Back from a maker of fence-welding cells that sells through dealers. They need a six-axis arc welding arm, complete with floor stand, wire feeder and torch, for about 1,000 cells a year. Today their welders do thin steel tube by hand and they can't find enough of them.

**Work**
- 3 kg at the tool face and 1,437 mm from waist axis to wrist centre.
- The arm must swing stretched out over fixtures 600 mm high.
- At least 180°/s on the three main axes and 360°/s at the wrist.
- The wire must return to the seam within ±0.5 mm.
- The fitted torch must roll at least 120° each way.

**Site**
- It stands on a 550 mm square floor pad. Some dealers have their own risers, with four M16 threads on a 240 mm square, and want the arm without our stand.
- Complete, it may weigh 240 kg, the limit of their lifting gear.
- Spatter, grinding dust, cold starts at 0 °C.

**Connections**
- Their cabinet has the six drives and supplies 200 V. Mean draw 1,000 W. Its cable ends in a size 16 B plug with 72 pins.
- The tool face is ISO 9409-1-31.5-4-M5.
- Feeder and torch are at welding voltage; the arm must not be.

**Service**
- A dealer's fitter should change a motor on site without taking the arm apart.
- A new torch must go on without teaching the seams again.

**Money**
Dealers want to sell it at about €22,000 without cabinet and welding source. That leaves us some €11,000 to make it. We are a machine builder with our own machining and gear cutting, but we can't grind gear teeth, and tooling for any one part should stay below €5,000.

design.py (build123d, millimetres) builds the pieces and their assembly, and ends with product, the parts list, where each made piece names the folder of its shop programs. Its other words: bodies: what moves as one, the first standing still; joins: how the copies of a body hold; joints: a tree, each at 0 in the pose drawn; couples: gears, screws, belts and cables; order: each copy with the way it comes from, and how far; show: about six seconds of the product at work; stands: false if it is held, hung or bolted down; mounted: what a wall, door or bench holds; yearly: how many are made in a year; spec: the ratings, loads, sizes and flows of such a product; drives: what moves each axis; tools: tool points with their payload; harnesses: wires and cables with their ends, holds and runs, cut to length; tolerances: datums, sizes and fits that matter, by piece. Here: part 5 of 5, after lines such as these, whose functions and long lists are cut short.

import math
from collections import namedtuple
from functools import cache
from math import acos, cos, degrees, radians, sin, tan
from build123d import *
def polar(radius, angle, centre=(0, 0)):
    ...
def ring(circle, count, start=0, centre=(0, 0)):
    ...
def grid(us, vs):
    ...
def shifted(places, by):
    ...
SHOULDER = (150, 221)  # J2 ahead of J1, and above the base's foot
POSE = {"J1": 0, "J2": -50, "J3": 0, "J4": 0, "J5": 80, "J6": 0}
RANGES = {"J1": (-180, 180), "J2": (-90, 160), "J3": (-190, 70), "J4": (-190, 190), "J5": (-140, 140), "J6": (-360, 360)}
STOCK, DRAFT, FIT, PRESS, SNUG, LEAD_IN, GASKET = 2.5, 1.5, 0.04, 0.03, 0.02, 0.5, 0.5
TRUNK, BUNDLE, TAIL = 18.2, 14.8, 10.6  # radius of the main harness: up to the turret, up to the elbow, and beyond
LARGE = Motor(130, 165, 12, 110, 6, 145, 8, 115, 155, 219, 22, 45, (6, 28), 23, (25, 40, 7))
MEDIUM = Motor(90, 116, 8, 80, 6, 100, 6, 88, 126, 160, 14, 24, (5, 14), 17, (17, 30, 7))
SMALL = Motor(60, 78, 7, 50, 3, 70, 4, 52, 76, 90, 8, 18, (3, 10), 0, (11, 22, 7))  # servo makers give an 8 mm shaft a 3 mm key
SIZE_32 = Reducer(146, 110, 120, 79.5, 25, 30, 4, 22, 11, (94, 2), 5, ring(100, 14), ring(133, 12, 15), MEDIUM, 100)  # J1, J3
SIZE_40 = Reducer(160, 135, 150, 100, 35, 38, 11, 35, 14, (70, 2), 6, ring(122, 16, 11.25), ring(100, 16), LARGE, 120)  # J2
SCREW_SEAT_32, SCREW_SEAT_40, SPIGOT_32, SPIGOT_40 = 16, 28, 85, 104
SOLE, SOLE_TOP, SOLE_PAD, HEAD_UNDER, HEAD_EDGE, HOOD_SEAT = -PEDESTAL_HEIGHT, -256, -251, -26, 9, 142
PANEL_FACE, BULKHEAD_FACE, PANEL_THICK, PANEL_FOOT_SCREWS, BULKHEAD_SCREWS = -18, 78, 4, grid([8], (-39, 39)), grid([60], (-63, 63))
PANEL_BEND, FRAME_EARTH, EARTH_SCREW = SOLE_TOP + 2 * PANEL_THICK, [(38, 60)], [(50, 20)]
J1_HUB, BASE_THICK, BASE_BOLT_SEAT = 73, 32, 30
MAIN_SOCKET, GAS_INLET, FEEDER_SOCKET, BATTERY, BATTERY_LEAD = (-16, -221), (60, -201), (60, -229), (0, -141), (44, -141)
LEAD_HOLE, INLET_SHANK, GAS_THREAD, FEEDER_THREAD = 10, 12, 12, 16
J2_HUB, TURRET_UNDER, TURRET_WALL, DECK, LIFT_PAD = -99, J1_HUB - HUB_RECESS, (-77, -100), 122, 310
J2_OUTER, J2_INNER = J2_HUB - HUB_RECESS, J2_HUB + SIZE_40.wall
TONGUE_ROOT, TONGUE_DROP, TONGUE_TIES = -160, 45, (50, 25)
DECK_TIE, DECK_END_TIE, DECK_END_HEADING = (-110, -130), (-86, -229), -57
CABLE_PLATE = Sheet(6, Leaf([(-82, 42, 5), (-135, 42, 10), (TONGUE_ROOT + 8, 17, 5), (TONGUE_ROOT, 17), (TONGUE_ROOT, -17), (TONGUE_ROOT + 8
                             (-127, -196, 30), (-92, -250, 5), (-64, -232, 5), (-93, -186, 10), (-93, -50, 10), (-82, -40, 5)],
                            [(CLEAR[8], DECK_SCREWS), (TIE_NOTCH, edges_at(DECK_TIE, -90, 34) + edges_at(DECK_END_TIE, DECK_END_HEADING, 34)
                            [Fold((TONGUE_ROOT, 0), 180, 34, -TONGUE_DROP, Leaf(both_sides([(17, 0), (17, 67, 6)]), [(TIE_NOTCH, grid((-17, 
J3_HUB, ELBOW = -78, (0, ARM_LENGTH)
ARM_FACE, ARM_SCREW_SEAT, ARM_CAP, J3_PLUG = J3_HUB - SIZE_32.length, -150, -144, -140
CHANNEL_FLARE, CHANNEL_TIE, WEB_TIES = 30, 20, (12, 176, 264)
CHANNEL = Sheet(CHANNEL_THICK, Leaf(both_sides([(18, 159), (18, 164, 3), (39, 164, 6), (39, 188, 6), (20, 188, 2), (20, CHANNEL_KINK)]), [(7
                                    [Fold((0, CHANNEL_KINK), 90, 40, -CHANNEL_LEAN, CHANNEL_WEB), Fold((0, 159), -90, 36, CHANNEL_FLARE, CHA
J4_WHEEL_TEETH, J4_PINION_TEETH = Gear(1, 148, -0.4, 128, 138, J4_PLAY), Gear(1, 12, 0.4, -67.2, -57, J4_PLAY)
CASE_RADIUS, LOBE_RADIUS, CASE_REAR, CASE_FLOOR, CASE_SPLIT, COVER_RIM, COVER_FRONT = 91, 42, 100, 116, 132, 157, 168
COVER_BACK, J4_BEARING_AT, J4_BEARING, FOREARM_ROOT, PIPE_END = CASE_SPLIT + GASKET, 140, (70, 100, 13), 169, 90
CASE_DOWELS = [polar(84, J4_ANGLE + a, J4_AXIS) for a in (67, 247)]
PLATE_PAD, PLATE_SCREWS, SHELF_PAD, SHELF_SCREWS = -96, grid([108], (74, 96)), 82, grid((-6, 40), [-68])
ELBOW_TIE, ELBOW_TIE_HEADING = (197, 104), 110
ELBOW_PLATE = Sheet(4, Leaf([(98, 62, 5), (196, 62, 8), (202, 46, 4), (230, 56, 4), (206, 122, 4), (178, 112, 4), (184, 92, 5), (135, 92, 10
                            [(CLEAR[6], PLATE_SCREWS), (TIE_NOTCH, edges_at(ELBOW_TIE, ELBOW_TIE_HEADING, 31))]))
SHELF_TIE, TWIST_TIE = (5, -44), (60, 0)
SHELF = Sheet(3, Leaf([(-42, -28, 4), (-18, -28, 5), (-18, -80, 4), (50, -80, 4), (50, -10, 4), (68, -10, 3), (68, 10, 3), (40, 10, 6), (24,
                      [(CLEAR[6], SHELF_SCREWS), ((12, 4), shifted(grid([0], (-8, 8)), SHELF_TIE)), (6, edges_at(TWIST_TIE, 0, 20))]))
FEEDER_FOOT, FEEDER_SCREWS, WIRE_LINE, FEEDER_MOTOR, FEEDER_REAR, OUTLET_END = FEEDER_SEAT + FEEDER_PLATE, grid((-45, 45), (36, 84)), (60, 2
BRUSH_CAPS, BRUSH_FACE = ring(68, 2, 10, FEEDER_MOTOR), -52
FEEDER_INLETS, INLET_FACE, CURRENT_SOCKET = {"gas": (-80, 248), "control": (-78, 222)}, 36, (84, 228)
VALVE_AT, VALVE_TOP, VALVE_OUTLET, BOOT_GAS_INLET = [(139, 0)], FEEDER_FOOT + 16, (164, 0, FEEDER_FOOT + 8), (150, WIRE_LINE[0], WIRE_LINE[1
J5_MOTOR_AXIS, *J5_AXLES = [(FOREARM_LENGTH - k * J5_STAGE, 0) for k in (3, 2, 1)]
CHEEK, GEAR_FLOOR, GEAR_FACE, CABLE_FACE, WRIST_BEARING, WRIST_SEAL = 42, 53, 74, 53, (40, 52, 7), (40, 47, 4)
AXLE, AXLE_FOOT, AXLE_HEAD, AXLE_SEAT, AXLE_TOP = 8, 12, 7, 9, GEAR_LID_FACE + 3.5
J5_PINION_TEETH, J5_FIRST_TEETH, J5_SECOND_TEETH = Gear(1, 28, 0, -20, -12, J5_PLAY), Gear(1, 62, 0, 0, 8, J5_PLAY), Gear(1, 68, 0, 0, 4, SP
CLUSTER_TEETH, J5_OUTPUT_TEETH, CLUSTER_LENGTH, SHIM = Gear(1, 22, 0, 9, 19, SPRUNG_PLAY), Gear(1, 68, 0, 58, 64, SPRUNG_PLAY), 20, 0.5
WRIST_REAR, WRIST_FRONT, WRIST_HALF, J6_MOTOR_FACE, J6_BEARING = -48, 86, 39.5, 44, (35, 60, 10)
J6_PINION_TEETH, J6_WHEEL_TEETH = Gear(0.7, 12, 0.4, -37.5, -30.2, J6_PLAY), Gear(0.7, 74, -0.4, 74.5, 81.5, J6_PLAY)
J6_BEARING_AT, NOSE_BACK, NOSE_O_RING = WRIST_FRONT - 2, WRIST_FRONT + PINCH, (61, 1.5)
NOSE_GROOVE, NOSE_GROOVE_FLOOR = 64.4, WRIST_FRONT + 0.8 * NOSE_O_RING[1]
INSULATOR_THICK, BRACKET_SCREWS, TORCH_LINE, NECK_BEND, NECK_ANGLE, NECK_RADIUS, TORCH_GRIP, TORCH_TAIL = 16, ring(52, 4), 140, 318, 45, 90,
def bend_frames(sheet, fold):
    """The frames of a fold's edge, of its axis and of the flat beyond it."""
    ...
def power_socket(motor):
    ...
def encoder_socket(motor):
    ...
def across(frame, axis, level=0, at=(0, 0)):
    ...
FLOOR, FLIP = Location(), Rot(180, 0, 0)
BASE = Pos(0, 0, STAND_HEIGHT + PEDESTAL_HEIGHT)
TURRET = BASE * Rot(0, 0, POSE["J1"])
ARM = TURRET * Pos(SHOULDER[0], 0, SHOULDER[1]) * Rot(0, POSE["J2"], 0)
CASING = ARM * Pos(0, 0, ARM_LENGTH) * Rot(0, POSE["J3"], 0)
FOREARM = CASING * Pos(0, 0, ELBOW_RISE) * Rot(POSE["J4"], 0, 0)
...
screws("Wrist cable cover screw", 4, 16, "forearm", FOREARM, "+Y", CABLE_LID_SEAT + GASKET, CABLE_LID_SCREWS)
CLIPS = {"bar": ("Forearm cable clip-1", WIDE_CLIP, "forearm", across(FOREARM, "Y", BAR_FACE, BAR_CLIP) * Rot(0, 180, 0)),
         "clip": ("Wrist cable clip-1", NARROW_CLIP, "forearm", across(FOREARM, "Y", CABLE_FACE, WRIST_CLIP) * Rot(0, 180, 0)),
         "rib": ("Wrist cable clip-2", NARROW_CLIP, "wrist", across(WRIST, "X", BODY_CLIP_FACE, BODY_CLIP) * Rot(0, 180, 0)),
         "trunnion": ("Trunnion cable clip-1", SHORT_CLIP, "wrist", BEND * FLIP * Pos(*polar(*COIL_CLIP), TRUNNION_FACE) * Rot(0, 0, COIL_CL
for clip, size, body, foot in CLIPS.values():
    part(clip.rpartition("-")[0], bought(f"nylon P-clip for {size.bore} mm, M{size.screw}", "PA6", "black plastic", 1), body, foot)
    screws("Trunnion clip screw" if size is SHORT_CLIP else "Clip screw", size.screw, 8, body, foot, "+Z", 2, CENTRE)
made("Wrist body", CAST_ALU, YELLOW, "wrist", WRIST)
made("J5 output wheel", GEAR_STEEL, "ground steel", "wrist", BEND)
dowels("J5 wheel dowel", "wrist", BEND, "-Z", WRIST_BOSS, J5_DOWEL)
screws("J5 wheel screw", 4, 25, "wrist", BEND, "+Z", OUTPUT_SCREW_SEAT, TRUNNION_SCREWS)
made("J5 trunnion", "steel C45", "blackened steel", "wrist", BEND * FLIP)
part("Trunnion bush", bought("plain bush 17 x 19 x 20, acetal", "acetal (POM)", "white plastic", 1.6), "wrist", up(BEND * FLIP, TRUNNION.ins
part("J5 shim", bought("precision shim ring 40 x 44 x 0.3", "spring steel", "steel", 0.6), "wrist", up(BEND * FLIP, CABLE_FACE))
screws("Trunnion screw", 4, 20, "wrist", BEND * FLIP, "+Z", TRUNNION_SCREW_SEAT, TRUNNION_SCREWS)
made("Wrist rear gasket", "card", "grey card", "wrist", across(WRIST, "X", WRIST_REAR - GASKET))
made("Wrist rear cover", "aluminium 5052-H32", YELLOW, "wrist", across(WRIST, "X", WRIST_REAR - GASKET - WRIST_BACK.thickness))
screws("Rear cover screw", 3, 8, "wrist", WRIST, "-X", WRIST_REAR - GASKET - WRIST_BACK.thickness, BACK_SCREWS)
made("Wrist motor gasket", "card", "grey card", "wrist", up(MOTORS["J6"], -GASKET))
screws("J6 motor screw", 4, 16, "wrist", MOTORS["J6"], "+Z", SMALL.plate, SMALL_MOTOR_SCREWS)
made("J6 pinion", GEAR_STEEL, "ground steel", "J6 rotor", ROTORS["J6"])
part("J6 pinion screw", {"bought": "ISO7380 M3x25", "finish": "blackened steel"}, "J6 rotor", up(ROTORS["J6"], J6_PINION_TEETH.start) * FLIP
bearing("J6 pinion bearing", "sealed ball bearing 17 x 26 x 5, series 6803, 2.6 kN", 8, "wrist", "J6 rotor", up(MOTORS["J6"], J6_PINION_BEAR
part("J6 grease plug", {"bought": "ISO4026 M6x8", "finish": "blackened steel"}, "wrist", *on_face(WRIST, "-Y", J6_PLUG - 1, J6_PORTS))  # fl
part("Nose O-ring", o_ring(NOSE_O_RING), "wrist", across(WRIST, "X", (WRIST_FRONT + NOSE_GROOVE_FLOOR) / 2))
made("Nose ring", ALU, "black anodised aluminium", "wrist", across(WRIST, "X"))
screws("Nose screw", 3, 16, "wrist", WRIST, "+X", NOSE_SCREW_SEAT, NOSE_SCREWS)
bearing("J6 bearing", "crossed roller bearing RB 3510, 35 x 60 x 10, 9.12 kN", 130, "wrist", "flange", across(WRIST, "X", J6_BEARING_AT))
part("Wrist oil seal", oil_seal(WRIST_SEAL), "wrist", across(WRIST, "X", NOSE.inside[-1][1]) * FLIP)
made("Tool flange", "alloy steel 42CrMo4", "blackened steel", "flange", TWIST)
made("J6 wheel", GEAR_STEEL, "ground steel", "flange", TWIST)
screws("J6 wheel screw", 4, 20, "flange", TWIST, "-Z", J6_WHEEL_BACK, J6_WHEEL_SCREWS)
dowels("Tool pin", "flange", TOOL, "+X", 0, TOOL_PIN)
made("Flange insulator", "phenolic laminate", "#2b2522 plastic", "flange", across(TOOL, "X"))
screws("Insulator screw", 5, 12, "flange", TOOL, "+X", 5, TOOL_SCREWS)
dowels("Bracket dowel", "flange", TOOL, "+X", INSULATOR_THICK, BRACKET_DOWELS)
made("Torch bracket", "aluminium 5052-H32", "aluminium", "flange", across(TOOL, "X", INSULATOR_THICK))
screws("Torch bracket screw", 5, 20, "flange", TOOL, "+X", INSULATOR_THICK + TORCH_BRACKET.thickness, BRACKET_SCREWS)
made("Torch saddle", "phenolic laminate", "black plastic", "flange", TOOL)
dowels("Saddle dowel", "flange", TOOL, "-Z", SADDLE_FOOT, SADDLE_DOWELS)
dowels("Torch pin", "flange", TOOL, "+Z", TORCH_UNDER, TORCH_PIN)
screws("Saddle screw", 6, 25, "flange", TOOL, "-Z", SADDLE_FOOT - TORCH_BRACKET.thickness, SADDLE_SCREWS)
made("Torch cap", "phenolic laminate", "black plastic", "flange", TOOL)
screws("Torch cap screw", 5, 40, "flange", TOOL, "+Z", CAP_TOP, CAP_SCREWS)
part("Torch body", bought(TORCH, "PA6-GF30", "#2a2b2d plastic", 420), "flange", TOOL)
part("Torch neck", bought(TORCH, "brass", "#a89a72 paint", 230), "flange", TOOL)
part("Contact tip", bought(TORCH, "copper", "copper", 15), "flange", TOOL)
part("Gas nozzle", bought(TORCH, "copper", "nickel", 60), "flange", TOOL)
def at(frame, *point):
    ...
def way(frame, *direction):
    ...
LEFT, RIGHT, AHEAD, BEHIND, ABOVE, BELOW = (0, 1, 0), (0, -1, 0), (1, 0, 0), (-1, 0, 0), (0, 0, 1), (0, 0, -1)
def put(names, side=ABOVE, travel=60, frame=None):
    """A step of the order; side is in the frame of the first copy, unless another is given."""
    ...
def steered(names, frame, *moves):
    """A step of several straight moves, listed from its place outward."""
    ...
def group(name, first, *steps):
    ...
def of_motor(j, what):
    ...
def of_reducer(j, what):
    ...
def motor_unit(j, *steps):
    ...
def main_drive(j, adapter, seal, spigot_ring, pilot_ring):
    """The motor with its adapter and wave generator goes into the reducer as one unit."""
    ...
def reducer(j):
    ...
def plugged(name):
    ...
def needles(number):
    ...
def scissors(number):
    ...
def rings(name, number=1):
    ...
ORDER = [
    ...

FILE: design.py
    group("bulkhead", "Pedestal bulkhead", put("Lead grommet"), put("Harness grommet"), put("Battery box", BELOW), put("Battery box screw")), put("@bulkhead", BEHIND, 240, BASE),
    steered("Bulkhead screw", BASE, (0, 0, 20), (-220, 0, 0)), put("Frame earth screw"),
    group("panel", "Connector panel", put("Board standoff"), put("Encoder board"), put("Board screw"), put("Earth screw"), put("Main socket + Gas inlet + Feeder socket", BELOW), put("Socket screw")),
    steered("@panel", BASE, (0, 0, 8), (-270, 0, 0)), put("Panel screw"),
    *(put(cell, BELOW, 60, BULKHEAD_FRAME) for cell in copies("Backup cell")), put("Battery lid", BELOW),
    put("Base"), put("Base bolt"), *reducer("J1"), put("Hub O-ring-1"), put("Turret"), put("J1 hub screw"), *main_drive("J1", "Motor adapter-1", "Motor oil seal-1", "G80 O-ring-1", "G75 O-ring-1"),
    put("Stop sleeve"), put("Stop screw"), put("Stop buffer"),
    put("Dress boss screw"), *plugged("Turret grease plug"), put("Name plate"), put("Eyebolt"),
    put("J2 hub O-ring", BELOW), group("lower arm", "Lower arm", *reducer("J2")), put("@lower arm", RIGHT, 80, ARM), put("J2 hub screw"),
    *main_drive("J2", "J2 motor adapter", "J2 motor oil seal", "J2 adapter O-ring", "G110 O-ring"),
    *reducer("J3"), put("Arm grease plug ring"), put("Arm grease plug"), put("Hub O-ring-2"), put("Elbow casing", LEFT), put("J3 hub screw"),
    put("Elbow stop sleeve"), put("Elbow stop screw"), put("Elbow stop buffer"), *plugged("Elbow grease plug"),
    *main_drive("J3", "Motor adapter-2", "Motor oil seal-2", "G80 O-ring-2", "G75 O-ring-2"),
    put("J4 rear oil seal", BELOW, 20), put("Cover dowel"), put("J4 cover gasket"),
    group("J4 shaft", "J4 gear cover", put(rings("J4 bearing"), BELOW), put("J4 bearing clamp", BELOW), put("Bearing clamp screw, thread lock"), put("J4 oil seal", BELOW),
          group("sleeve", "J4 sleeve", put("J4 shaft dowel-1"), put("J4 shaft dowel-2")), put("@sleeve", AHEAD, 60, CASING), put("J4 wheel", BELOW), put("J4 pipe", BELOW), put("J4 shaft screw")),
    put("@J4 shaft", AHEAD, 80, CASING), put("Gear cover screw"),
    group("forearm unit", "Forearm", put("Wrist oil seal-1"), put(rings("J5 bearing")), put(rings("J5 bearing", 2)), put("Cluster axle"), put("Thrust washer-1 + Thrust washer-2"),
          motor_unit("J5", put("Wrist motor gasket-1", BELOW), put("J5 pinion", BELOW), put("J5 pinion washer"), put("J5 pinion screw")), put("@J5 motor unit", LEFT, 140, FOREARM), put("J5 motor screw"),
          group("wrist unit", "Wrist body", put("Wrist cable clip-2"), put("Clip screw-3"), put("J6 grease plug"),
                motor_unit("J6", put("Wrist motor gasket-2", BELOW), group("J6 input", "J6 pinion", put(rings("J6 pinion bearing"), BELOW)), put("@J6 input", AHEAD, 60, WRIST), put("J6 pinion screw")),
                put("@J6 motor unit", BEHIND, 150, WRIST), put("J6 motor screw"),
                group("J6 shaft", "Nose ring", put("Wrist oil seal-2", BELOW), put(rings("J6 bearing"), BELOW), put("Tool flange"), put("J6 wheel", BELOW), put("J6 wheel screw"), put("Nose O-ring", BELOW)),
                put("@J6 shaft", AHEAD, 60, WRIST), put("Nose screw")),
          put("@wrist unit", AHEAD, 160, FOREARM), group("J5 output", "J5 output wheel", put("J5 wheel dowel"), *scissors(2)), put("@J5 output", RIGHT, 60, FOREARM), put("J5 wheel screw"),
          put("J5 shim"), put("J5 trunnion"), put("Trunnion screw"), put("Trunnion bush"),
          group("first cluster", "J5 cluster pinion-1", put("J5 first wheel", BELOW), put(needles(1), BELOW), put(needles(2))), put("@first cluster", RIGHT, 40, FOREARM),
          group("second cluster", "J5 cluster pinion-2", put("J5 second wheel"), put(needles(3), BELOW), put(needles(4)), *scissors(1)), put("@second cluster", RIGHT, 40, FOREARM),
          put("Thrust washer-3 + Thrust washer-4"), put("Wrist gear gasket"), put("Wrist gear cover"), put("Wrist gear cover screw"), put("Wrist grease plug ring"), put("Wrist grease plug"),
          put("Forearm cable clip + Wrist cable clip-1"), put("Clip screw-1 + Clip screw-2"), put("Trunnion cable clip"), put("Trunnion clip screw")),
    put("@forearm unit", AHEAD, 60, FOREARM), put("Forearm screw"), put("Pipe grommet", BELOW, 30),
    motor_unit("J4", put("Draw nut-4", BELOW), group("J4 input", "J4 pinion", put(rings("Pinion bearing"), BELOW), put("Pinion circlip")), put("@J4 input", AHEAD, 80, CASING), put("J4 pinion screw"),
               put("J4 motor gasket", BELOW, 90), put("J4 motor adapter", BELOW, 90), put("J4 motor screw")),
    put("J4 adapter gasket", BELOW), put("@J4 motor unit", BEHIND, 120, CASING), put("J4 adapter washer"), put("J4 adapter screw"),
    put("Turret cable plate"), put("Turret cable cover"), put("Cable plate screw, thread lock"), put("Elbow cable plate"), put("Elbow plate screw, thread lock"), steered("Elbow cable shelf", CASING, (0, 0, 3), (-180, 0, 0)), put("Shelf screw, thread lock"),
    put("Wrist cable gasket", BELOW), put("Wrist cable cover", LEFT), put("Wrist cable cover screw"), put("Wrist rear gasket", BELOW), put("Wrist rear cover", BELOW), put("Rear cover screw"),
    group("feeder", "Feeder body + Feeder motor + Feeder knob + Feeder outlet + Feeder boot + Feeder valve + Feeder valve coil", put("Feeder insulator", BELOW), put("Feeder bracket", BELOW), put("Insulating bush"), put("Feeder washer"), put("Feeder screw")),
    put("@feeder", ABOVE, 60, CASING), put("Feeder bracket screw, thread lock"), put("Arm cable channel"), put("Channel screw, thread lock"), put("Pedestal hood"), put("Hood screw"),
    put("Connector cover", BEHIND, 160), put("Connector cover screw"),
    put("Tool pin"), put("Flange insulator"), put("Insulator screw"), put("Bracket dowel"), put("Torch bracket"), put("Torch bracket screw"),
    group("saddle", "Torch saddle", put("Saddle dowel"), put("Torch pin")), put("@saddle", ABOVE, 60, TOOL), put("Saddle screw"),
    put("Torch body + Torch neck + Contact tip + Gas nozzle"), put("Torch cap"), put("Torch cap screw")]

# Thread lock, which also seals the through taps, and the flange sealant on J2's hub and between J4's pipe, wheel, bearing and sleeve aren't listed
# The 5 mm dowels are m6 in H7 holes and drawn at their nominal size
JOINS = [["Stand column-1", "Floor plate-1", "weld"], ["Stand top-1", "Stand column-1", "weld"],  # MAG fillet welds
         *([gusset, other, "weld"] for gusset in copies("Stand gusset") for other in ("Floor plate-1", "Stand column-1")),
         ["Name plate-1", "Turret-1", "glue"], ["Battery lid-1", "Battery box-1", "snap"], ["Pinion circlip-1", "J4 pinion-1", "snap"],
         ["Scissor ring-1", "J5 second wheel-1", "snap"], ["Scissor ring-2", "J5 output wheel-1", "snap"],
         ["Pinion bearing outer ring-1", "J4 motor adapter-1", "glue"], ["J5 bearing inner ring-1", "J5 output wheel-1", "glue"], ["J5 bearing inner ring-2", "J5 trunnion-1", "glue"], *([axle, "Forearm-1", "glue"] for axle in copies("Cluster axle")),
         *([of_motor(j, "key"), of_motor(j, "motor rotor"), "press"] for j in MOTOR_SIZE),
         *([of_reducer(j, "oil seal"), of_reducer(j, "flexspline"), "press"] for j in UNITS),
         *([piece, seat, "press"] for name, seat in (
             ("Lead grommet", "Pedestal bulkhead-1"), ("Harness grommet", "Pedestal bulkhead-1"), ("Motor oil seal-1", "Motor adapter-1"), ("Motor oil seal-2", "Motor adapter-2"), ("J2 motor oil seal", "J2 motor adapter-1"),
             ("J4 oil seal", "J4 gear cover-1"), ("J4 rear oil seal", "Elbow casing-1"), ("Cover dowel", "Elbow casing-1"),
             ("Pinion bearing inner ring", "J4 pinion-1"), ("J6 pinion bearing inner ring", "J6 pinion-1"), ("Wrist oil seal-1", "Forearm-1"), ("Wrist oil seal-2", "Nose ring-1"), ("J5 bearing outer ring", "Forearm-1"),
             ("J4 shaft dowel", "J4 sleeve-1"), ("J5 wheel dowel", "J5 output wheel-1"), ("Trunnion bush", "J5 trunnion-1"), ("Tool pin", "Tool flange-1"),
             ("Bracket dowel", "Flange insulator-1"), ("Saddle dowel", "Torch saddle-1"), ("Torch pin", "Torch saddle-1"),
             ("J5 first wheel", "J5 cluster pinion-1"), ("J5 second wheel", "J5 cluster pinion-2"),
             *((f"Stop buffer-{k}", f"Stop sleeve-{k}") for k in (1, 2)), ("Elbow stop buffer", "Elbow stop sleeve-1"), ("Pipe grommet", "J4 pipe-1"),
             *((f"Needle bearing cup-{k}", f"J5 cluster pinion-{(k + 1) // 2}") for k in range(1, 5))) for piece in copies(name))]

LINKS = ["base", "turret", "arm", "casing", "forearm", "wrist", "flange"]
MAIN_AXES = {"J1": (TURRET, ABOVE), "J2": (ARM, LEFT), "J3": (CASING, LEFT), "J4": (FOREARM, AHEAD), "J5": (WRIST, LEFT), "J6": (TOOL, AHEAD)}
# The ranges are the bare arm's. With this torch upright, its tail meets the forearm before J5 folds right back, which the controller's tool zone forbids.
JOINTS = [*({"name": j, "type": "hinge", "on": LINKS[k], "moves": LINKS[k + 1], "at": at(frame), "axis": way(frame, *axis), "range": [end - POSE[j] for end in RANGES[j]]}
            for k, (j, (frame, axis)) in enumerate(MAIN_AXES.items())),
          *({"name": j + " rotor", "type": "hinge", "on": MOTOR_BODY[j], "moves": j + " rotor", "at": at(MOTORS[j]), "axis": way(frame, *axis)} for j, (frame, axis) in MAIN_AXES.items()),
          *({"name": name, "type": "hinge", "on": "forearm", "moves": name, "at": at(cluster), "axis": way(FOREARM, *LEFT)} for name, cluster in zip(("first cluster", "second cluster"), CLUSTERS))]
COUPLES = [*({"follows": j + " rotor", "drive": j, "ratio": UNITS[j].ratio * (-1 if j == "J2" else 1), "between": [of_reducer(j, "wave generator"), of_reducer(j, "flexspline" if j == "J2" else "circular spline")], "unit": True} for j in UNITS),
           *({"follows": follows, "drive": drive, "ratio": -wheel.teeth / pinion.teeth, "between": pair} for follows, drive, pinion, wheel, *pair in (
               ("J4 rotor", "J4", J4_PINION_TEETH, J4_WHEEL_TEETH, "J4 pinion-1", "J4 wheel-1"),
               ("second cluster", "J5", CLUSTER_TEETH, J5_OUTPUT_TEETH, "J5 cluster pinion-2", "J5 output wheel-1"),
               ("first cluster", "second cluster", CLUSTER_TEETH, J5_SECOND_TEETH, "J5 cluster pinion-1", "J5 second wheel-1"),
               ("J5 rotor", "first cluster", J5_PINION_TEETH, J5_FIRST_TEETH, "J5 pinion-1", "J5 first wheel-1"),
               ("J6 rotor", "J6", J6_PINION_TEETH, J6_WHEEL_TEETH, "J6 pinion-1", "J6 wheel-1")))]
# Rated and peak N m at the joint, degrees a second. J1 to J3 are limited by their reducers; the motors give 180, 405 and 180 at 75% efficiency,
# and turn at 3,750, 4,300 and 3,750 rpm at top speed.
RATINGS = {"J1": (178, 433, 225), "J2": (382, 802, 215), "J3": (178, 433, 225), "J4": (22, 50, 425), "J5": (12.5, 30, 425), "J6": (3.5, 9, 625)}

ENCODER_NETS = {j: ["+5V", "GND", j + "_DATA_P", j + "_DATA_N", "VBAT", "SCREEN"] for j in POSE}
TRUNK_NETS = ["+5V", "GND", *(net for nets in ENCODER_NETS.values() for net in nets[2:4])]
MOTOR_CORES = {"U": "red", "V": "white", "W": "black", "PE": "green-yellow", "BRAKE+": "yellow", "BRAKE-": "blue"}
ENCODER_COLOURS = ["red", "black", "white", "green", "brown", "grey"]
MOTOR_AMPS = {"J1": 4.2, "J2": 7.5, "J3": 4.2, "J4": 4.2, "J5": 1.5, "J6": 1.5}
CONTACTS = grid([5.5 * (k - 5.5) for k in range(12)], [5 * (k - 2.5) for k in range(6)]) + grid([36], (8, -8))  # 72 pins, then two earth terminals
MAIN_PINS = {str(k + 1): at(PANEL_FRAME, *p, 10) for k, p in enumerate(shifted(CONTACTS, MAIN_SOCKET))}


def power_cores(j):
    return [("PE" if core == "PE" else f"{j}_{core}", colour, 0 if core == "PE" else 0.5 if "BRAKE" in core else MOTOR_AMPS[j]) for core, colour in MOTOR_CORES.items()]


def encoder_cores(j):
    return [(net, colour, 0 if net == "SCREEN" else 0.1) for net, colour in zip(ENCODER_NETS[j], ENCODER_COLOURS)]


def cable(kind, d, start, first, end, cores, taken=0):
    return {"kind": f"{len(cores)}x{kind}", "d": d, "from": start, "to": end, "cores": [[net, str(first + k + 1), str(taken + k + 1), colour, amps] for k, (net, colour, amps) in enumerate(cores)]}


def plug(on, by, frame, point, out, **more):
    return {"on": on, "by": by, "at": at(frame, *point), "out": way(frame, *out)} | {word: value if isinstance(value, (str, bool)) else way(frame, *value) for word, value in more.items()}


def motor_plugs(j, *exits):
    """A motor's power and encoder plugs: straight, or angled toward exits."""
    motor, angled = MOTOR_SIZE[j], [{"exit": side} for side in exits] or [{}, {}]
    return {j + " power": plug(of_motor(j, "motor brake"), f"M{motor.socket} 6", MOTORS[j], power_socket(motor), AHEAD, keyed="axis label", **angled[0]),
            j + " encoder": plug(of_motor(j, "motor encoder"), "M12 8", MOTORS[j], encoder_socket(motor), AHEAD, keyed="axis label", **angled[1])}


def main_socket_pins(first, count):
    pins = {str(k + 1): MAIN_PINS[str(first + k + 1)] for k in range(count)}
    return {"on": "Main socket-1", "by": "solder", "at": [sum(c) / count for c in zip(*pins.values())], "out": way(BASE, *AHEAD), "pins": pins}  # pins are crimped, earths screwed


def tie(on, frame, point, along):
    return {"tie": on, "at": at(frame, *point), "along": way(frame, *along)}


def tongue_tie(on, sheet, folds, distance, height, along=RIGHT):
    """A tie round the tongue that lies beyond these folds of a sheet."""
    frame, leaf = COPIES[on][1], sheet.leaf
    for k in folds:
        frame, leaf = frame * bend_frames(sheet, leaf.folds[k])[2], leaf.folds[k].leaf
    return tie(on, frame, (0, distance, height), along)


def led(frame, *points):
    return [at(frame, *point) for point in points]


# Supply rails, all from the controller's cabinet, where the stop buttons and two safety relays cut the drives:
#   200 V servo, one drive for each motor, 1.5 to 7.5 A: main socket, power cables, and for J5 and J6 the wrist harness
#   24 V brakes, 0.5 A each, from the cabinet's brake outputs: two cores of each power cable
#   5 V encoders, 0.6 A, and their six data pairs: main socket, encoder trunk, encoder board, encoder cables
#   6 V encoder backup from four C cells: battery lead, fuse and diode on the encoder board, encoder cables
# Screens: each encoder cable has twisted pairs and a drain wire, which the board leads through its standoffs to the earthed tray; a power cable's braid ends on its earth core.
# From the welding source: gas, and 24 V for the feeder's motor (4.8 A) and valve, with a pair for its tachometer, by the panel; its current lead plugs into the feeder itself.
# That lead and the wire's conduit belong to the source; gas, wire and current pass through feeder, torch cable and torch undrawn
WRIST_PLUGS = {"wrist power": ("Deutsch 12", (-12, 10, SHELF_PAD + 12)), "wrist encoders": ("M12 12", (-24, -18, SHELF_PAD + 11))}  # both pairs are sealed, IP67
MAIN_HARNESS = {
    "name": "Main", "after": "Arm cable channel-1",
    "ends": {"drives": main_socket_pins(0, 36), "encoders": {"board": "Encoder board-1", "ref": "J3"}, "far encoders": {"board": "Encoder board-1", "ref": "J4"},
             "gas in": plug("Gas inlet-1", "fitting", PANEL_FRAME, (*GAS_INLET, INLET_SHANK), ABOVE),
             "control in": plug("Feeder socket-1", "solder", PANEL_FRAME, (*FEEDER_SOCKET, INLET_SHANK), ABOVE)
             | {"pins": {str(k + 1): at(PANEL_FRAME, *p, INLET_SHANK) for k, p in enumerate(ring(9, 6, 0, FEEDER_SOCKET))}},
             **{name: plug("Feeder body-1", by, across(CASING, "Y", INLET_FACE), FEEDER_INLETS[name], ABOVE) for name, by in (("gas", "fitting"), ("control", "M17 6"))},
             **motor_plugs("J1", LEFT, LEFT), **motor_plugs("J2", LEFT, LEFT), **motor_plugs("J3", BELOW, (0, 1, -1)), **motor_plugs("J4"),
             **{name: plug("Elbow cable shelf-1", by, CASING, point, BEHIND, row=LEFT, mates="Wrist." + name) for name, (by, point) in WRIST_PLUGS.items()}},

    "holds": {"panel": {"at": at(BASE, 121, 0, -152), "along": way(BASE, 0.6, 0, 0.8)},
              "window": tie("Pedestal-1", BASE, (136, 0, -108), ABOVE),
              "pedestal": {"by": "Harness grommet-1", "at": at(GROMMET_FRAME, 0, 0, PANEL_THICK / 2), "along": way(GROMMET_FRAME, *BELOW)},
              **{hold: tongue_tie("Turret cable plate-1", CABLE_PLATE, [0], distance, CABLE_PLATE.thickness + TRUNK) for hold, distance in zip(("tongue tip", "tongue"), TONGUE_TIES)},
              "deck": tie("Turret cable plate-1", TURRET, (*DECK_TIE, DECK + CABLE_PLATE.thickness + BUNDLE), RIGHT),
              "deck end": tie("Turret cable plate-1", TURRET, (*DECK_END_TIE, DECK + CABLE_PLATE.thickness + BUNDLE), (*polar(1, DECK_END_HEADING), 0)),
              "channel foot": tongue_tie("Arm cable channel-1", CHANNEL, [1], CHANNEL_TIE, -BUNDLE),
              **{hold: tongue_tie("Arm cable channel-1", CHANNEL, [0], distance, -BUNDLE, LEFT) | {"after": "Feeder bracket screw, thread lock-1"}  # tied into the channel before it goes on
                 for hold, distance in zip(("web foot", "web", "web head"), WEB_TIES)},
              "channel head": tongue_tie("Arm cable channel-1", CHANNEL, [0, 0, 0], CHANNEL_TIE, -BUNDLE, LEFT),
              "elbow": tie("Elbow cable plate-1", across(CASING, "Y", PLATE_PAD), (*ELBOW_TIE, ELBOW_PLATE.thickness + BUNDLE), (*polar(1, ELBOW_TIE_HEADING), 0)),
              "crown": {"at": at(CASING, 100, -92, 155), "along": way(CASING, -0.8, 0.45, -0.35), "body": "casing"},
              "shelf": tie("Elbow cable shelf-1", CASING, (*SHELF_TIE, SHELF_PAD + SHELF.thickness + TAIL), BEHIND)},
    "runs": [*([end, length, "panel"] for end, length in (("drives", 165), ("encoders", 88), ("far encoders", 90), ("gas in", 165), ("control in", 172))),
             {"via": ["panel", 48, "window"], "cover": "ties"}, {"via": ["window", 128, *led(BASE, (95, 0, -55)), "pedestal"], "cover": "ties"},
             {"via": ["pedestal", 750, *led(BASE, (-60, 0, -140), (-170, 0, -185), (-275, 0, -110), (-275, 0, 10)), "tongue tip", 25, "tongue"], "cover": "sleeve"},
             ["tongue", 250, *led(TURRET, (-130, 55, 195)), "J1 power"], ["tongue", 265, *led(TURRET, (-125, 45, 215)), "J1 encoder"],
             ["tongue", 425, *led(TURRET, (-150, 70, 160), (-80, 125, 140), (20, 95, 130)), "J2 power"], ["tongue", 445, *led(TURRET, (-155, 80, 170), (-70, 140, 150)), "J2 encoder"],
             {"via": ["tongue", 195, *led(TURRET, (-135, -35, 160)), "deck"], "cover": "ties"}, {"via": ["deck", 104, "deck end"], "cover": "grey sleeve"},
             {"via": ["deck end", 470, *led(TURRET, (0, -325, 140), (85, -300, 220)), "channel foot"], "cover": "grey sleeve"},
             {"via": ["channel foot", 79, "web foot", 164, "web", 88, "web head", 83, "channel head"], "cover": "sleeve"},
             {"via": ["channel head", 470, *led(CASING, (15, -245, -40), (100, -275, -5), (200, -195, 20)), "elbow"], "cover": "grey sleeve"},
             {"via": ["elbow", 132, *led(CASING, (160, -116, 152)), "crown"], "cover": "grey sleeve"}, {"via": ["crown", 129, "shelf"], "cover": "grey sleeve"},
             ["crown", 175, *led(CASING, (10, -85, 135)), "J4 power"], ["crown", 225, *led(CASING, (10, -85, 150), (-50, -65, 130)), "J4 encoder"],
             ["shelf", 250, *led(CASING, (-65, -55, 80), (-90, -50, 15)), "J3 power"], ["shelf", 240, *led(CASING, (-80, -40, 75), (-90, 15, 50)), "J3 encoder"],
             ["shelf", 330, *led(CASING, (-70, -62, 92), (-140, -25, 85), (-100, 22, 80)), "wrist power"], ["shelf", 310, *led(CASING, (-70, -75, 90), (-140, -75, 80), (-125, -18, 88)), "wrist encoders"],
             *(["crown", length, *led(CASING, (30, -85, 165), (x + 15, -70, z - 15)), name] for (name, (x, z)), length in zip(FEEDER_INLETS.items(), (320, 275)))],
    "cables": [*(cable(("1.5" if j == "J2" else "0.75") + " screened robot cable", 9.5, "drives", 6 * k, j + " power", power_cores(j)) for k, j in enumerate(list(POSE)[:4])),
               *(cable("0.14 twisted-pair screened robot cable", 8, "encoders", 6 * k, j + " encoder", encoder_cores(j)) for k, j in enumerate(list(POSE)[:4])),
               cable("0.5 screened robot cable", 9.5, "drives", 24, "wrist power", power_cores("J5") + power_cores("J6")),
               cable("0.14 twisted-pair screened robot cable", 7, "far encoders", 0, "wrist encoders", encoder_cores("J5") + encoder_cores("J6")),
               cable("0.25 twisted-pair screened robot cable", 8, "control in", 0, "control", [("FEED+", "red 1 mm2", 4.8), ("FEED-", "black 1 mm2", 4.8), ("GAS+", "white", 0.3), ("GAS-", "blue", 0.3),
                                                                                               ("TACHO+", "brown", 0.01), ("TACHO-", "grey", 0.01)]),
               {"kind": "black PU hose 8x5", "d": 8, "from": "gas in", "to": "gas"}]}
COIL_LEVEL, COIL = 61, [(29, -90), (29, -30), (29, 30), (29, 90), (32, 150), (32, 210), (24, 270), (24, 330), (24, 390), (24, 450)]  # radius and angle about J5
WRIST_HARNESS = {
    "name": "Wrist", "after": "Shelf screw, thread lock-1",
    "ends": {**{name: plug("Elbow cable shelf-1", by, CASING, point, AHEAD, row=LEFT, mates="Main." + name, fitted_in_place=True) for name, (by, point) in WRIST_PLUGS.items()},
             **{j + " power": plug(of_motor(j, "motor brake"), "Micro-Fit 2x3", MOTORS[j], power_socket(SMALL), AHEAD, row=LEFT, fitted_in_place=True) for j in ("J5", "J6")},
             **{j + " encoder": plug(of_motor(j, "motor encoder"), "CLIK-Mate 6", MOTORS[j], encoder_socket(SMALL), AHEAD, row=LEFT, fitted_in_place=True) for j in ("J5", "J6")}},
    "holds": {"shelf": tie("Elbow cable shelf-1", CASING, (*TWIST_TIE, SHELF_PAD + 7.5), AHEAD),
              **{hold: {"by": clip, "at": at(foot, 0, size.reach, size.bore / 2 + 1), "along": way(foot, *BEHIND)} for hold, (clip, size, _, foot) in CLIPS.items()}},
    # The J6 wires cross J5 in a greased flat coil under the cable cover, which winds and unwinds like a clock spring. From the trunnion's clip onward they turn with the wrist, untwisted.
    "runs": [*({"via": [end, length, "shelf"], "cover": "sleeve"} for end, length in zip(WRIST_PLUGS, (49, 50))), {"via": ["shelf", 368, "bar"], "cover": "sleeve"},
             ["bar", 55, "J5 power"], ["bar", 70, "J5 encoder"], ["bar", 175, *led(FOREARM, (452, 22, 16), (478, 56, 20), (515, 57, 24)), "clip"],
             ["clip", 400, *led(CHEEKS * FLIP, *((*polar(radius, angle), COIL_LEVEL) for radius, angle in COIL)), "trunnion"],
             ["trunnion", 85, *led(BEND * FLIP, (-12, 10, COIL_LEVEL), (0, 0, 48)), "rib"],
             ["rib", 75, *led(WRIST, (-8, -14, -16), (-19, -10, -28)), "J6 power"], ["rib", 115, *led(WRIST, (-10, -20, -12), (-32, -18, -26)), "J6 encoder"]],
    "wires": [[net, f"wrist power.{6 * n + k + 1}", f"{j} power.{k + 1}", f"AWG22 PTFE flex {colour}", amps] for n, j in enumerate(("J5", "J6")) for k, (net, colour, amps) in enumerate(power_cores(j))],
    # Each encoder cable keeps its pairs and its screen up to a plug of its own in the encoder's cap.
    "cables": [cable("0.08 twisted-pair screened PTFE robot cable", 3.2, "wrist encoders", 6 * n, j + " encoder", encoder_cores(j)) for n, j in enumerate(("J5", "J6"))]}
HARNESSES = [
    MAIN_HARNESS, WRIST_HARNESS,
    {"name": "Encoder trunk", "after": "Socket screw-1", "ends": {"socket": main_socket_pins(54, len(TRUNK_NETS)), "board": {"board": "Encoder board-1", "ref": "J2"}},
     "runs": [{"via": ["socket", 95, "board"], "cover": "twisted"}],
     "wires": [[net, f"socket.{k + 1}", f"board.{k + 1}", "AWG26 " + ENCODER_COLOURS[k if k < 2 else 2 + k % 2], 0.6 if k < 2 else 0.05] for k, net in enumerate(TRUNK_NETS)]},
    {"name": "Battery lead", "after": "Bulkhead screw-1",
     "ends": {"box": plug("Battery box-1", "lead", BULKHEAD_FRAME, (*BATTERY_LEAD, 0), ABOVE), "board": {"board": "Encoder board-1", "ref": "J1"}},
     "runs": [["box", 105, "board"]], "wires": [["CELLS", "box.1", "board.1", "AWG24 red", 0.01], ["GND", "box.2", "board.2", "AWG24 black", 0.01]]},
    {"name": "Frame earth lead", "after": "Panel screw-1",
     "ends": {"socket": main_socket_pins(73, 1), "frame": plug("Frame earth screw-1", "ring M6", BASE, (*FRAME_EARTH[0], SOLE_TOP), BEHIND, row=ABOVE)},
     "runs": [["socket", 85, "frame"]], "wires": [["PE", "socket.1", "frame.1", "2.5 mm2 green-yellow"]]},
    {"name": "Earth lead", "after": "Socket screw-1",
     "ends": {"socket": main_socket_pins(72, 1), "panel": plug("Earth screw-1", "ring M4", BASE, (*EARTH_SCREW[0], SOLE_TOP + PANEL_THICK), BEHIND, row=ABOVE)},
     "runs": [["socket", 70, "panel"]], "wires": [["PE", "socket.1", "panel.1", "1.5 mm2 green-yellow"]]},
    {"name": "Feeder motor lead", "after": "Feeder screw-1",
     "ends": {"motor": plug("Feeder motor-1", "lead", across(CASING, "Y", BRUSH_FACE), BRUSH_CAPS[1], ABOVE), "body": plug("Feeder body-1", "lead", CASING, (-55, 22, 215), RIGHT)},
     "runs": [{"via": ["motor", 150, *led(CASING, (-48, -68, 240), (-60, -45, 213)), "body"], "cover": "red sleeve"}],
     "wires": [["FEED+", "body.1", "motor.1", "1 mm2 red", 4.8], ["FEED-", "body.2", "motor.2", "1 mm2 black", 4.8]]},
    {"name": "Torch gas hose", "ends": {"valve": plug("Feeder valve-1", "fitting", CASING, VALVE_OUTLET, AHEAD), "boot": plug("Feeder boot-1", "mould", CASING, BOOT_GAS_INLET, ABOVE)},
     "runs": [["valve", 270, *led(CASING, (228, 2, 222), (250, 20, 275), (220, 45, 330), (175, 60, 342)), "boot"]],
     "cables": [{"kind": "black PU hose 8x5", "d": 8, "from": "valve", "to": "boot"}]},
    # With this cable on, programs keep the turns of J4 and J6 together within 140 degrees each way: more would wring it, or kink it round the wrist.
    # Its amps are the lasting current of thin-tube welding; 350 A flows in short seams only
    {"name": "Torch cable",
     "ends": {"feeder": plug("Feeder boot-1", "mould", CASING, (OUTLET_END, *WIRE_LINE), AHEAD), "torch": plug("Torch body-1", "mould", TOOL, (TORCH_TAIL, 0, TORCH_LINE), BEHIND)},
     "runs": [["feeder", 1250, *led(CASING, (325, 72, 250), (370, 110, 145), (400, 170, 35), (460, 230, -55), (565, 245, -70), (645, 200, 15), (688, 138, 110), (728, 72, 158), (775, 20, 122)), "torch"]],
     "cables": [{"kind": "70 mm2 fine-stranded robot MIG torch cable", "d": 18, "from": "feeder", "to": "torch", "amps": 150}]}]

product = {
    "name": "Six-axis arc welding robot arm",
    "yearly": 1000,
    "pieces": PIECES,
    "bodies": {body: [copy for copy in COPIES if COPIES[copy][0] == body] for body in ["base", *(joint["moves"] for joint in JOINTS)]},
    "joins": JOINS,
    "joints": JOINTS,
    "couples": COUPLES,
    "drives": [{"joint": j, "by": [of_motor(j, "motor stator"), of_motor(j, "motor rotor")], "rated": rated, "peak": peak, "speed": speed, "brake": True} for j, (rated, peak, speed) in RATINGS.items()],
    "tools": [{"on": "Tool flange-1", "at": at(TOOL), "payload_kg": 3}],
    "order": ORDER,

    # Pilots too wide for the boring head are milled round and gauged; each pair of dowel holes is reamed in one set-up.
    "tolerances": {"Turret": {"features": [{"at": [SHOULDER[0], J2_INNER - 5, SHOULDER[1] + SPIGOT_40 / 2], "size": "H7"},
                                           {"at": [SHOULDER[0], J2_HUB - 2, SHOULDER[1] + SIZE_40.hub / 2], "size": "H7"}, {"at": [SIZE_32.hub / 2, 0, J1_HUB - 2], "size": "H7"}]},
                   "Motor adapter": {"features": [{"at": [(SPIGOT_32 - SNUG) / 2, 0, SIZE_32.wall - 2], "size": "h6"}, {"at": [MEDIUM.pilot / 2, 0, SIZE_32.wall + 6], "size": "H7"}]},
                   "J2 motor adapter": {"features": [{"at": [(SPIGOT_40 - SNUG) / 2, 0, SIZE_40.wall - 2], "size": "h6"}, {"at": [LARGE.pilot / 2, 0, SIZE_40.wall + 9], "size": "H7"}]},
                   "Lower arm": {"features": [{"at": [0, ARM_FACE - 15, SIZE_40.ring / 2], "size": "H7"}]},
                   "Elbow casing": {"features": [{"at": [SIZE_32.hub / 2, J3_HUB - 2, 0], "size": "H7"}, *({"at": [CASE_SPLIT - 3, *p], "position": 0.03} for p in CASE_DOWELS)]},
                   "J4 gear cover": {"features": [{"at": [COVER_BACK + 3, *p], "position": 0.03} for p in CASE_DOWELS]},
                   "Forearm": {"features": [*({"at": [x, AXLE_SEAT / 2 - GEAR_FLOOR, z], "position": 0.03} for x, z in J5_AXLES), {"at": [J5_MOTOR_AXIS[0], -CHEEK - 2, 0], "d": SMALL.pilot, "position": 0.03}]},
                   "Wrist body": {"datums": [[WRIST_FRONT, 0, -35]], "features": [{"at": [J6_BEARING_AT, 0, 1 - J6_BEARING[1] / 2], "place": 0.03}]},
                   "Nose ring": {"datums": [[0, -35, NOSE_BACK]], "features": [{"at": [0, 2 - J6_BEARING[1] / 2, J6_BEARING_AT + J6_BEARING[2]], "place": 0.03},
                                                                               {"at": [0, 1 - NOSE_GROOVE / 2, NOSE_GROOVE_FLOOR], "place": 0.03}]}},
    "harnesses": HARNESSES,
    "show": [{"move": {"J1": -75, "J2": 70, "J3": -8, "J4": 15, "J5": -25, "J6": -50}, "seconds": 1.6},
             {"move": {"J1": -70, "J2": 80, "J3": -12, "J4": 20, "J5": -30, "J6": -45}, "seconds": 0.5},
             {"move": {"J1": -25, "J2": 80, "J3": -12, "J4": -20, "J5": -30, "J6": 45}, "seconds": 2, "steady": True},
             {"move": {"J1": 110, "J2": 55, "J3": -15, "J4": 45, "J5": -45, "J6": 90}, "seconds": 1.5},
             {"move": dict.fromkeys(POSE, 0), "seconds": 1.2}],
    "stands": False,
    "mounted": ["Floor plate-1", *copies("Anchor stud")],
    "spec": {"grams": 210000, "volts": 200, "watts": 1000, "mates": [["Tool flange-1", "PCD 31.5"]]},
}
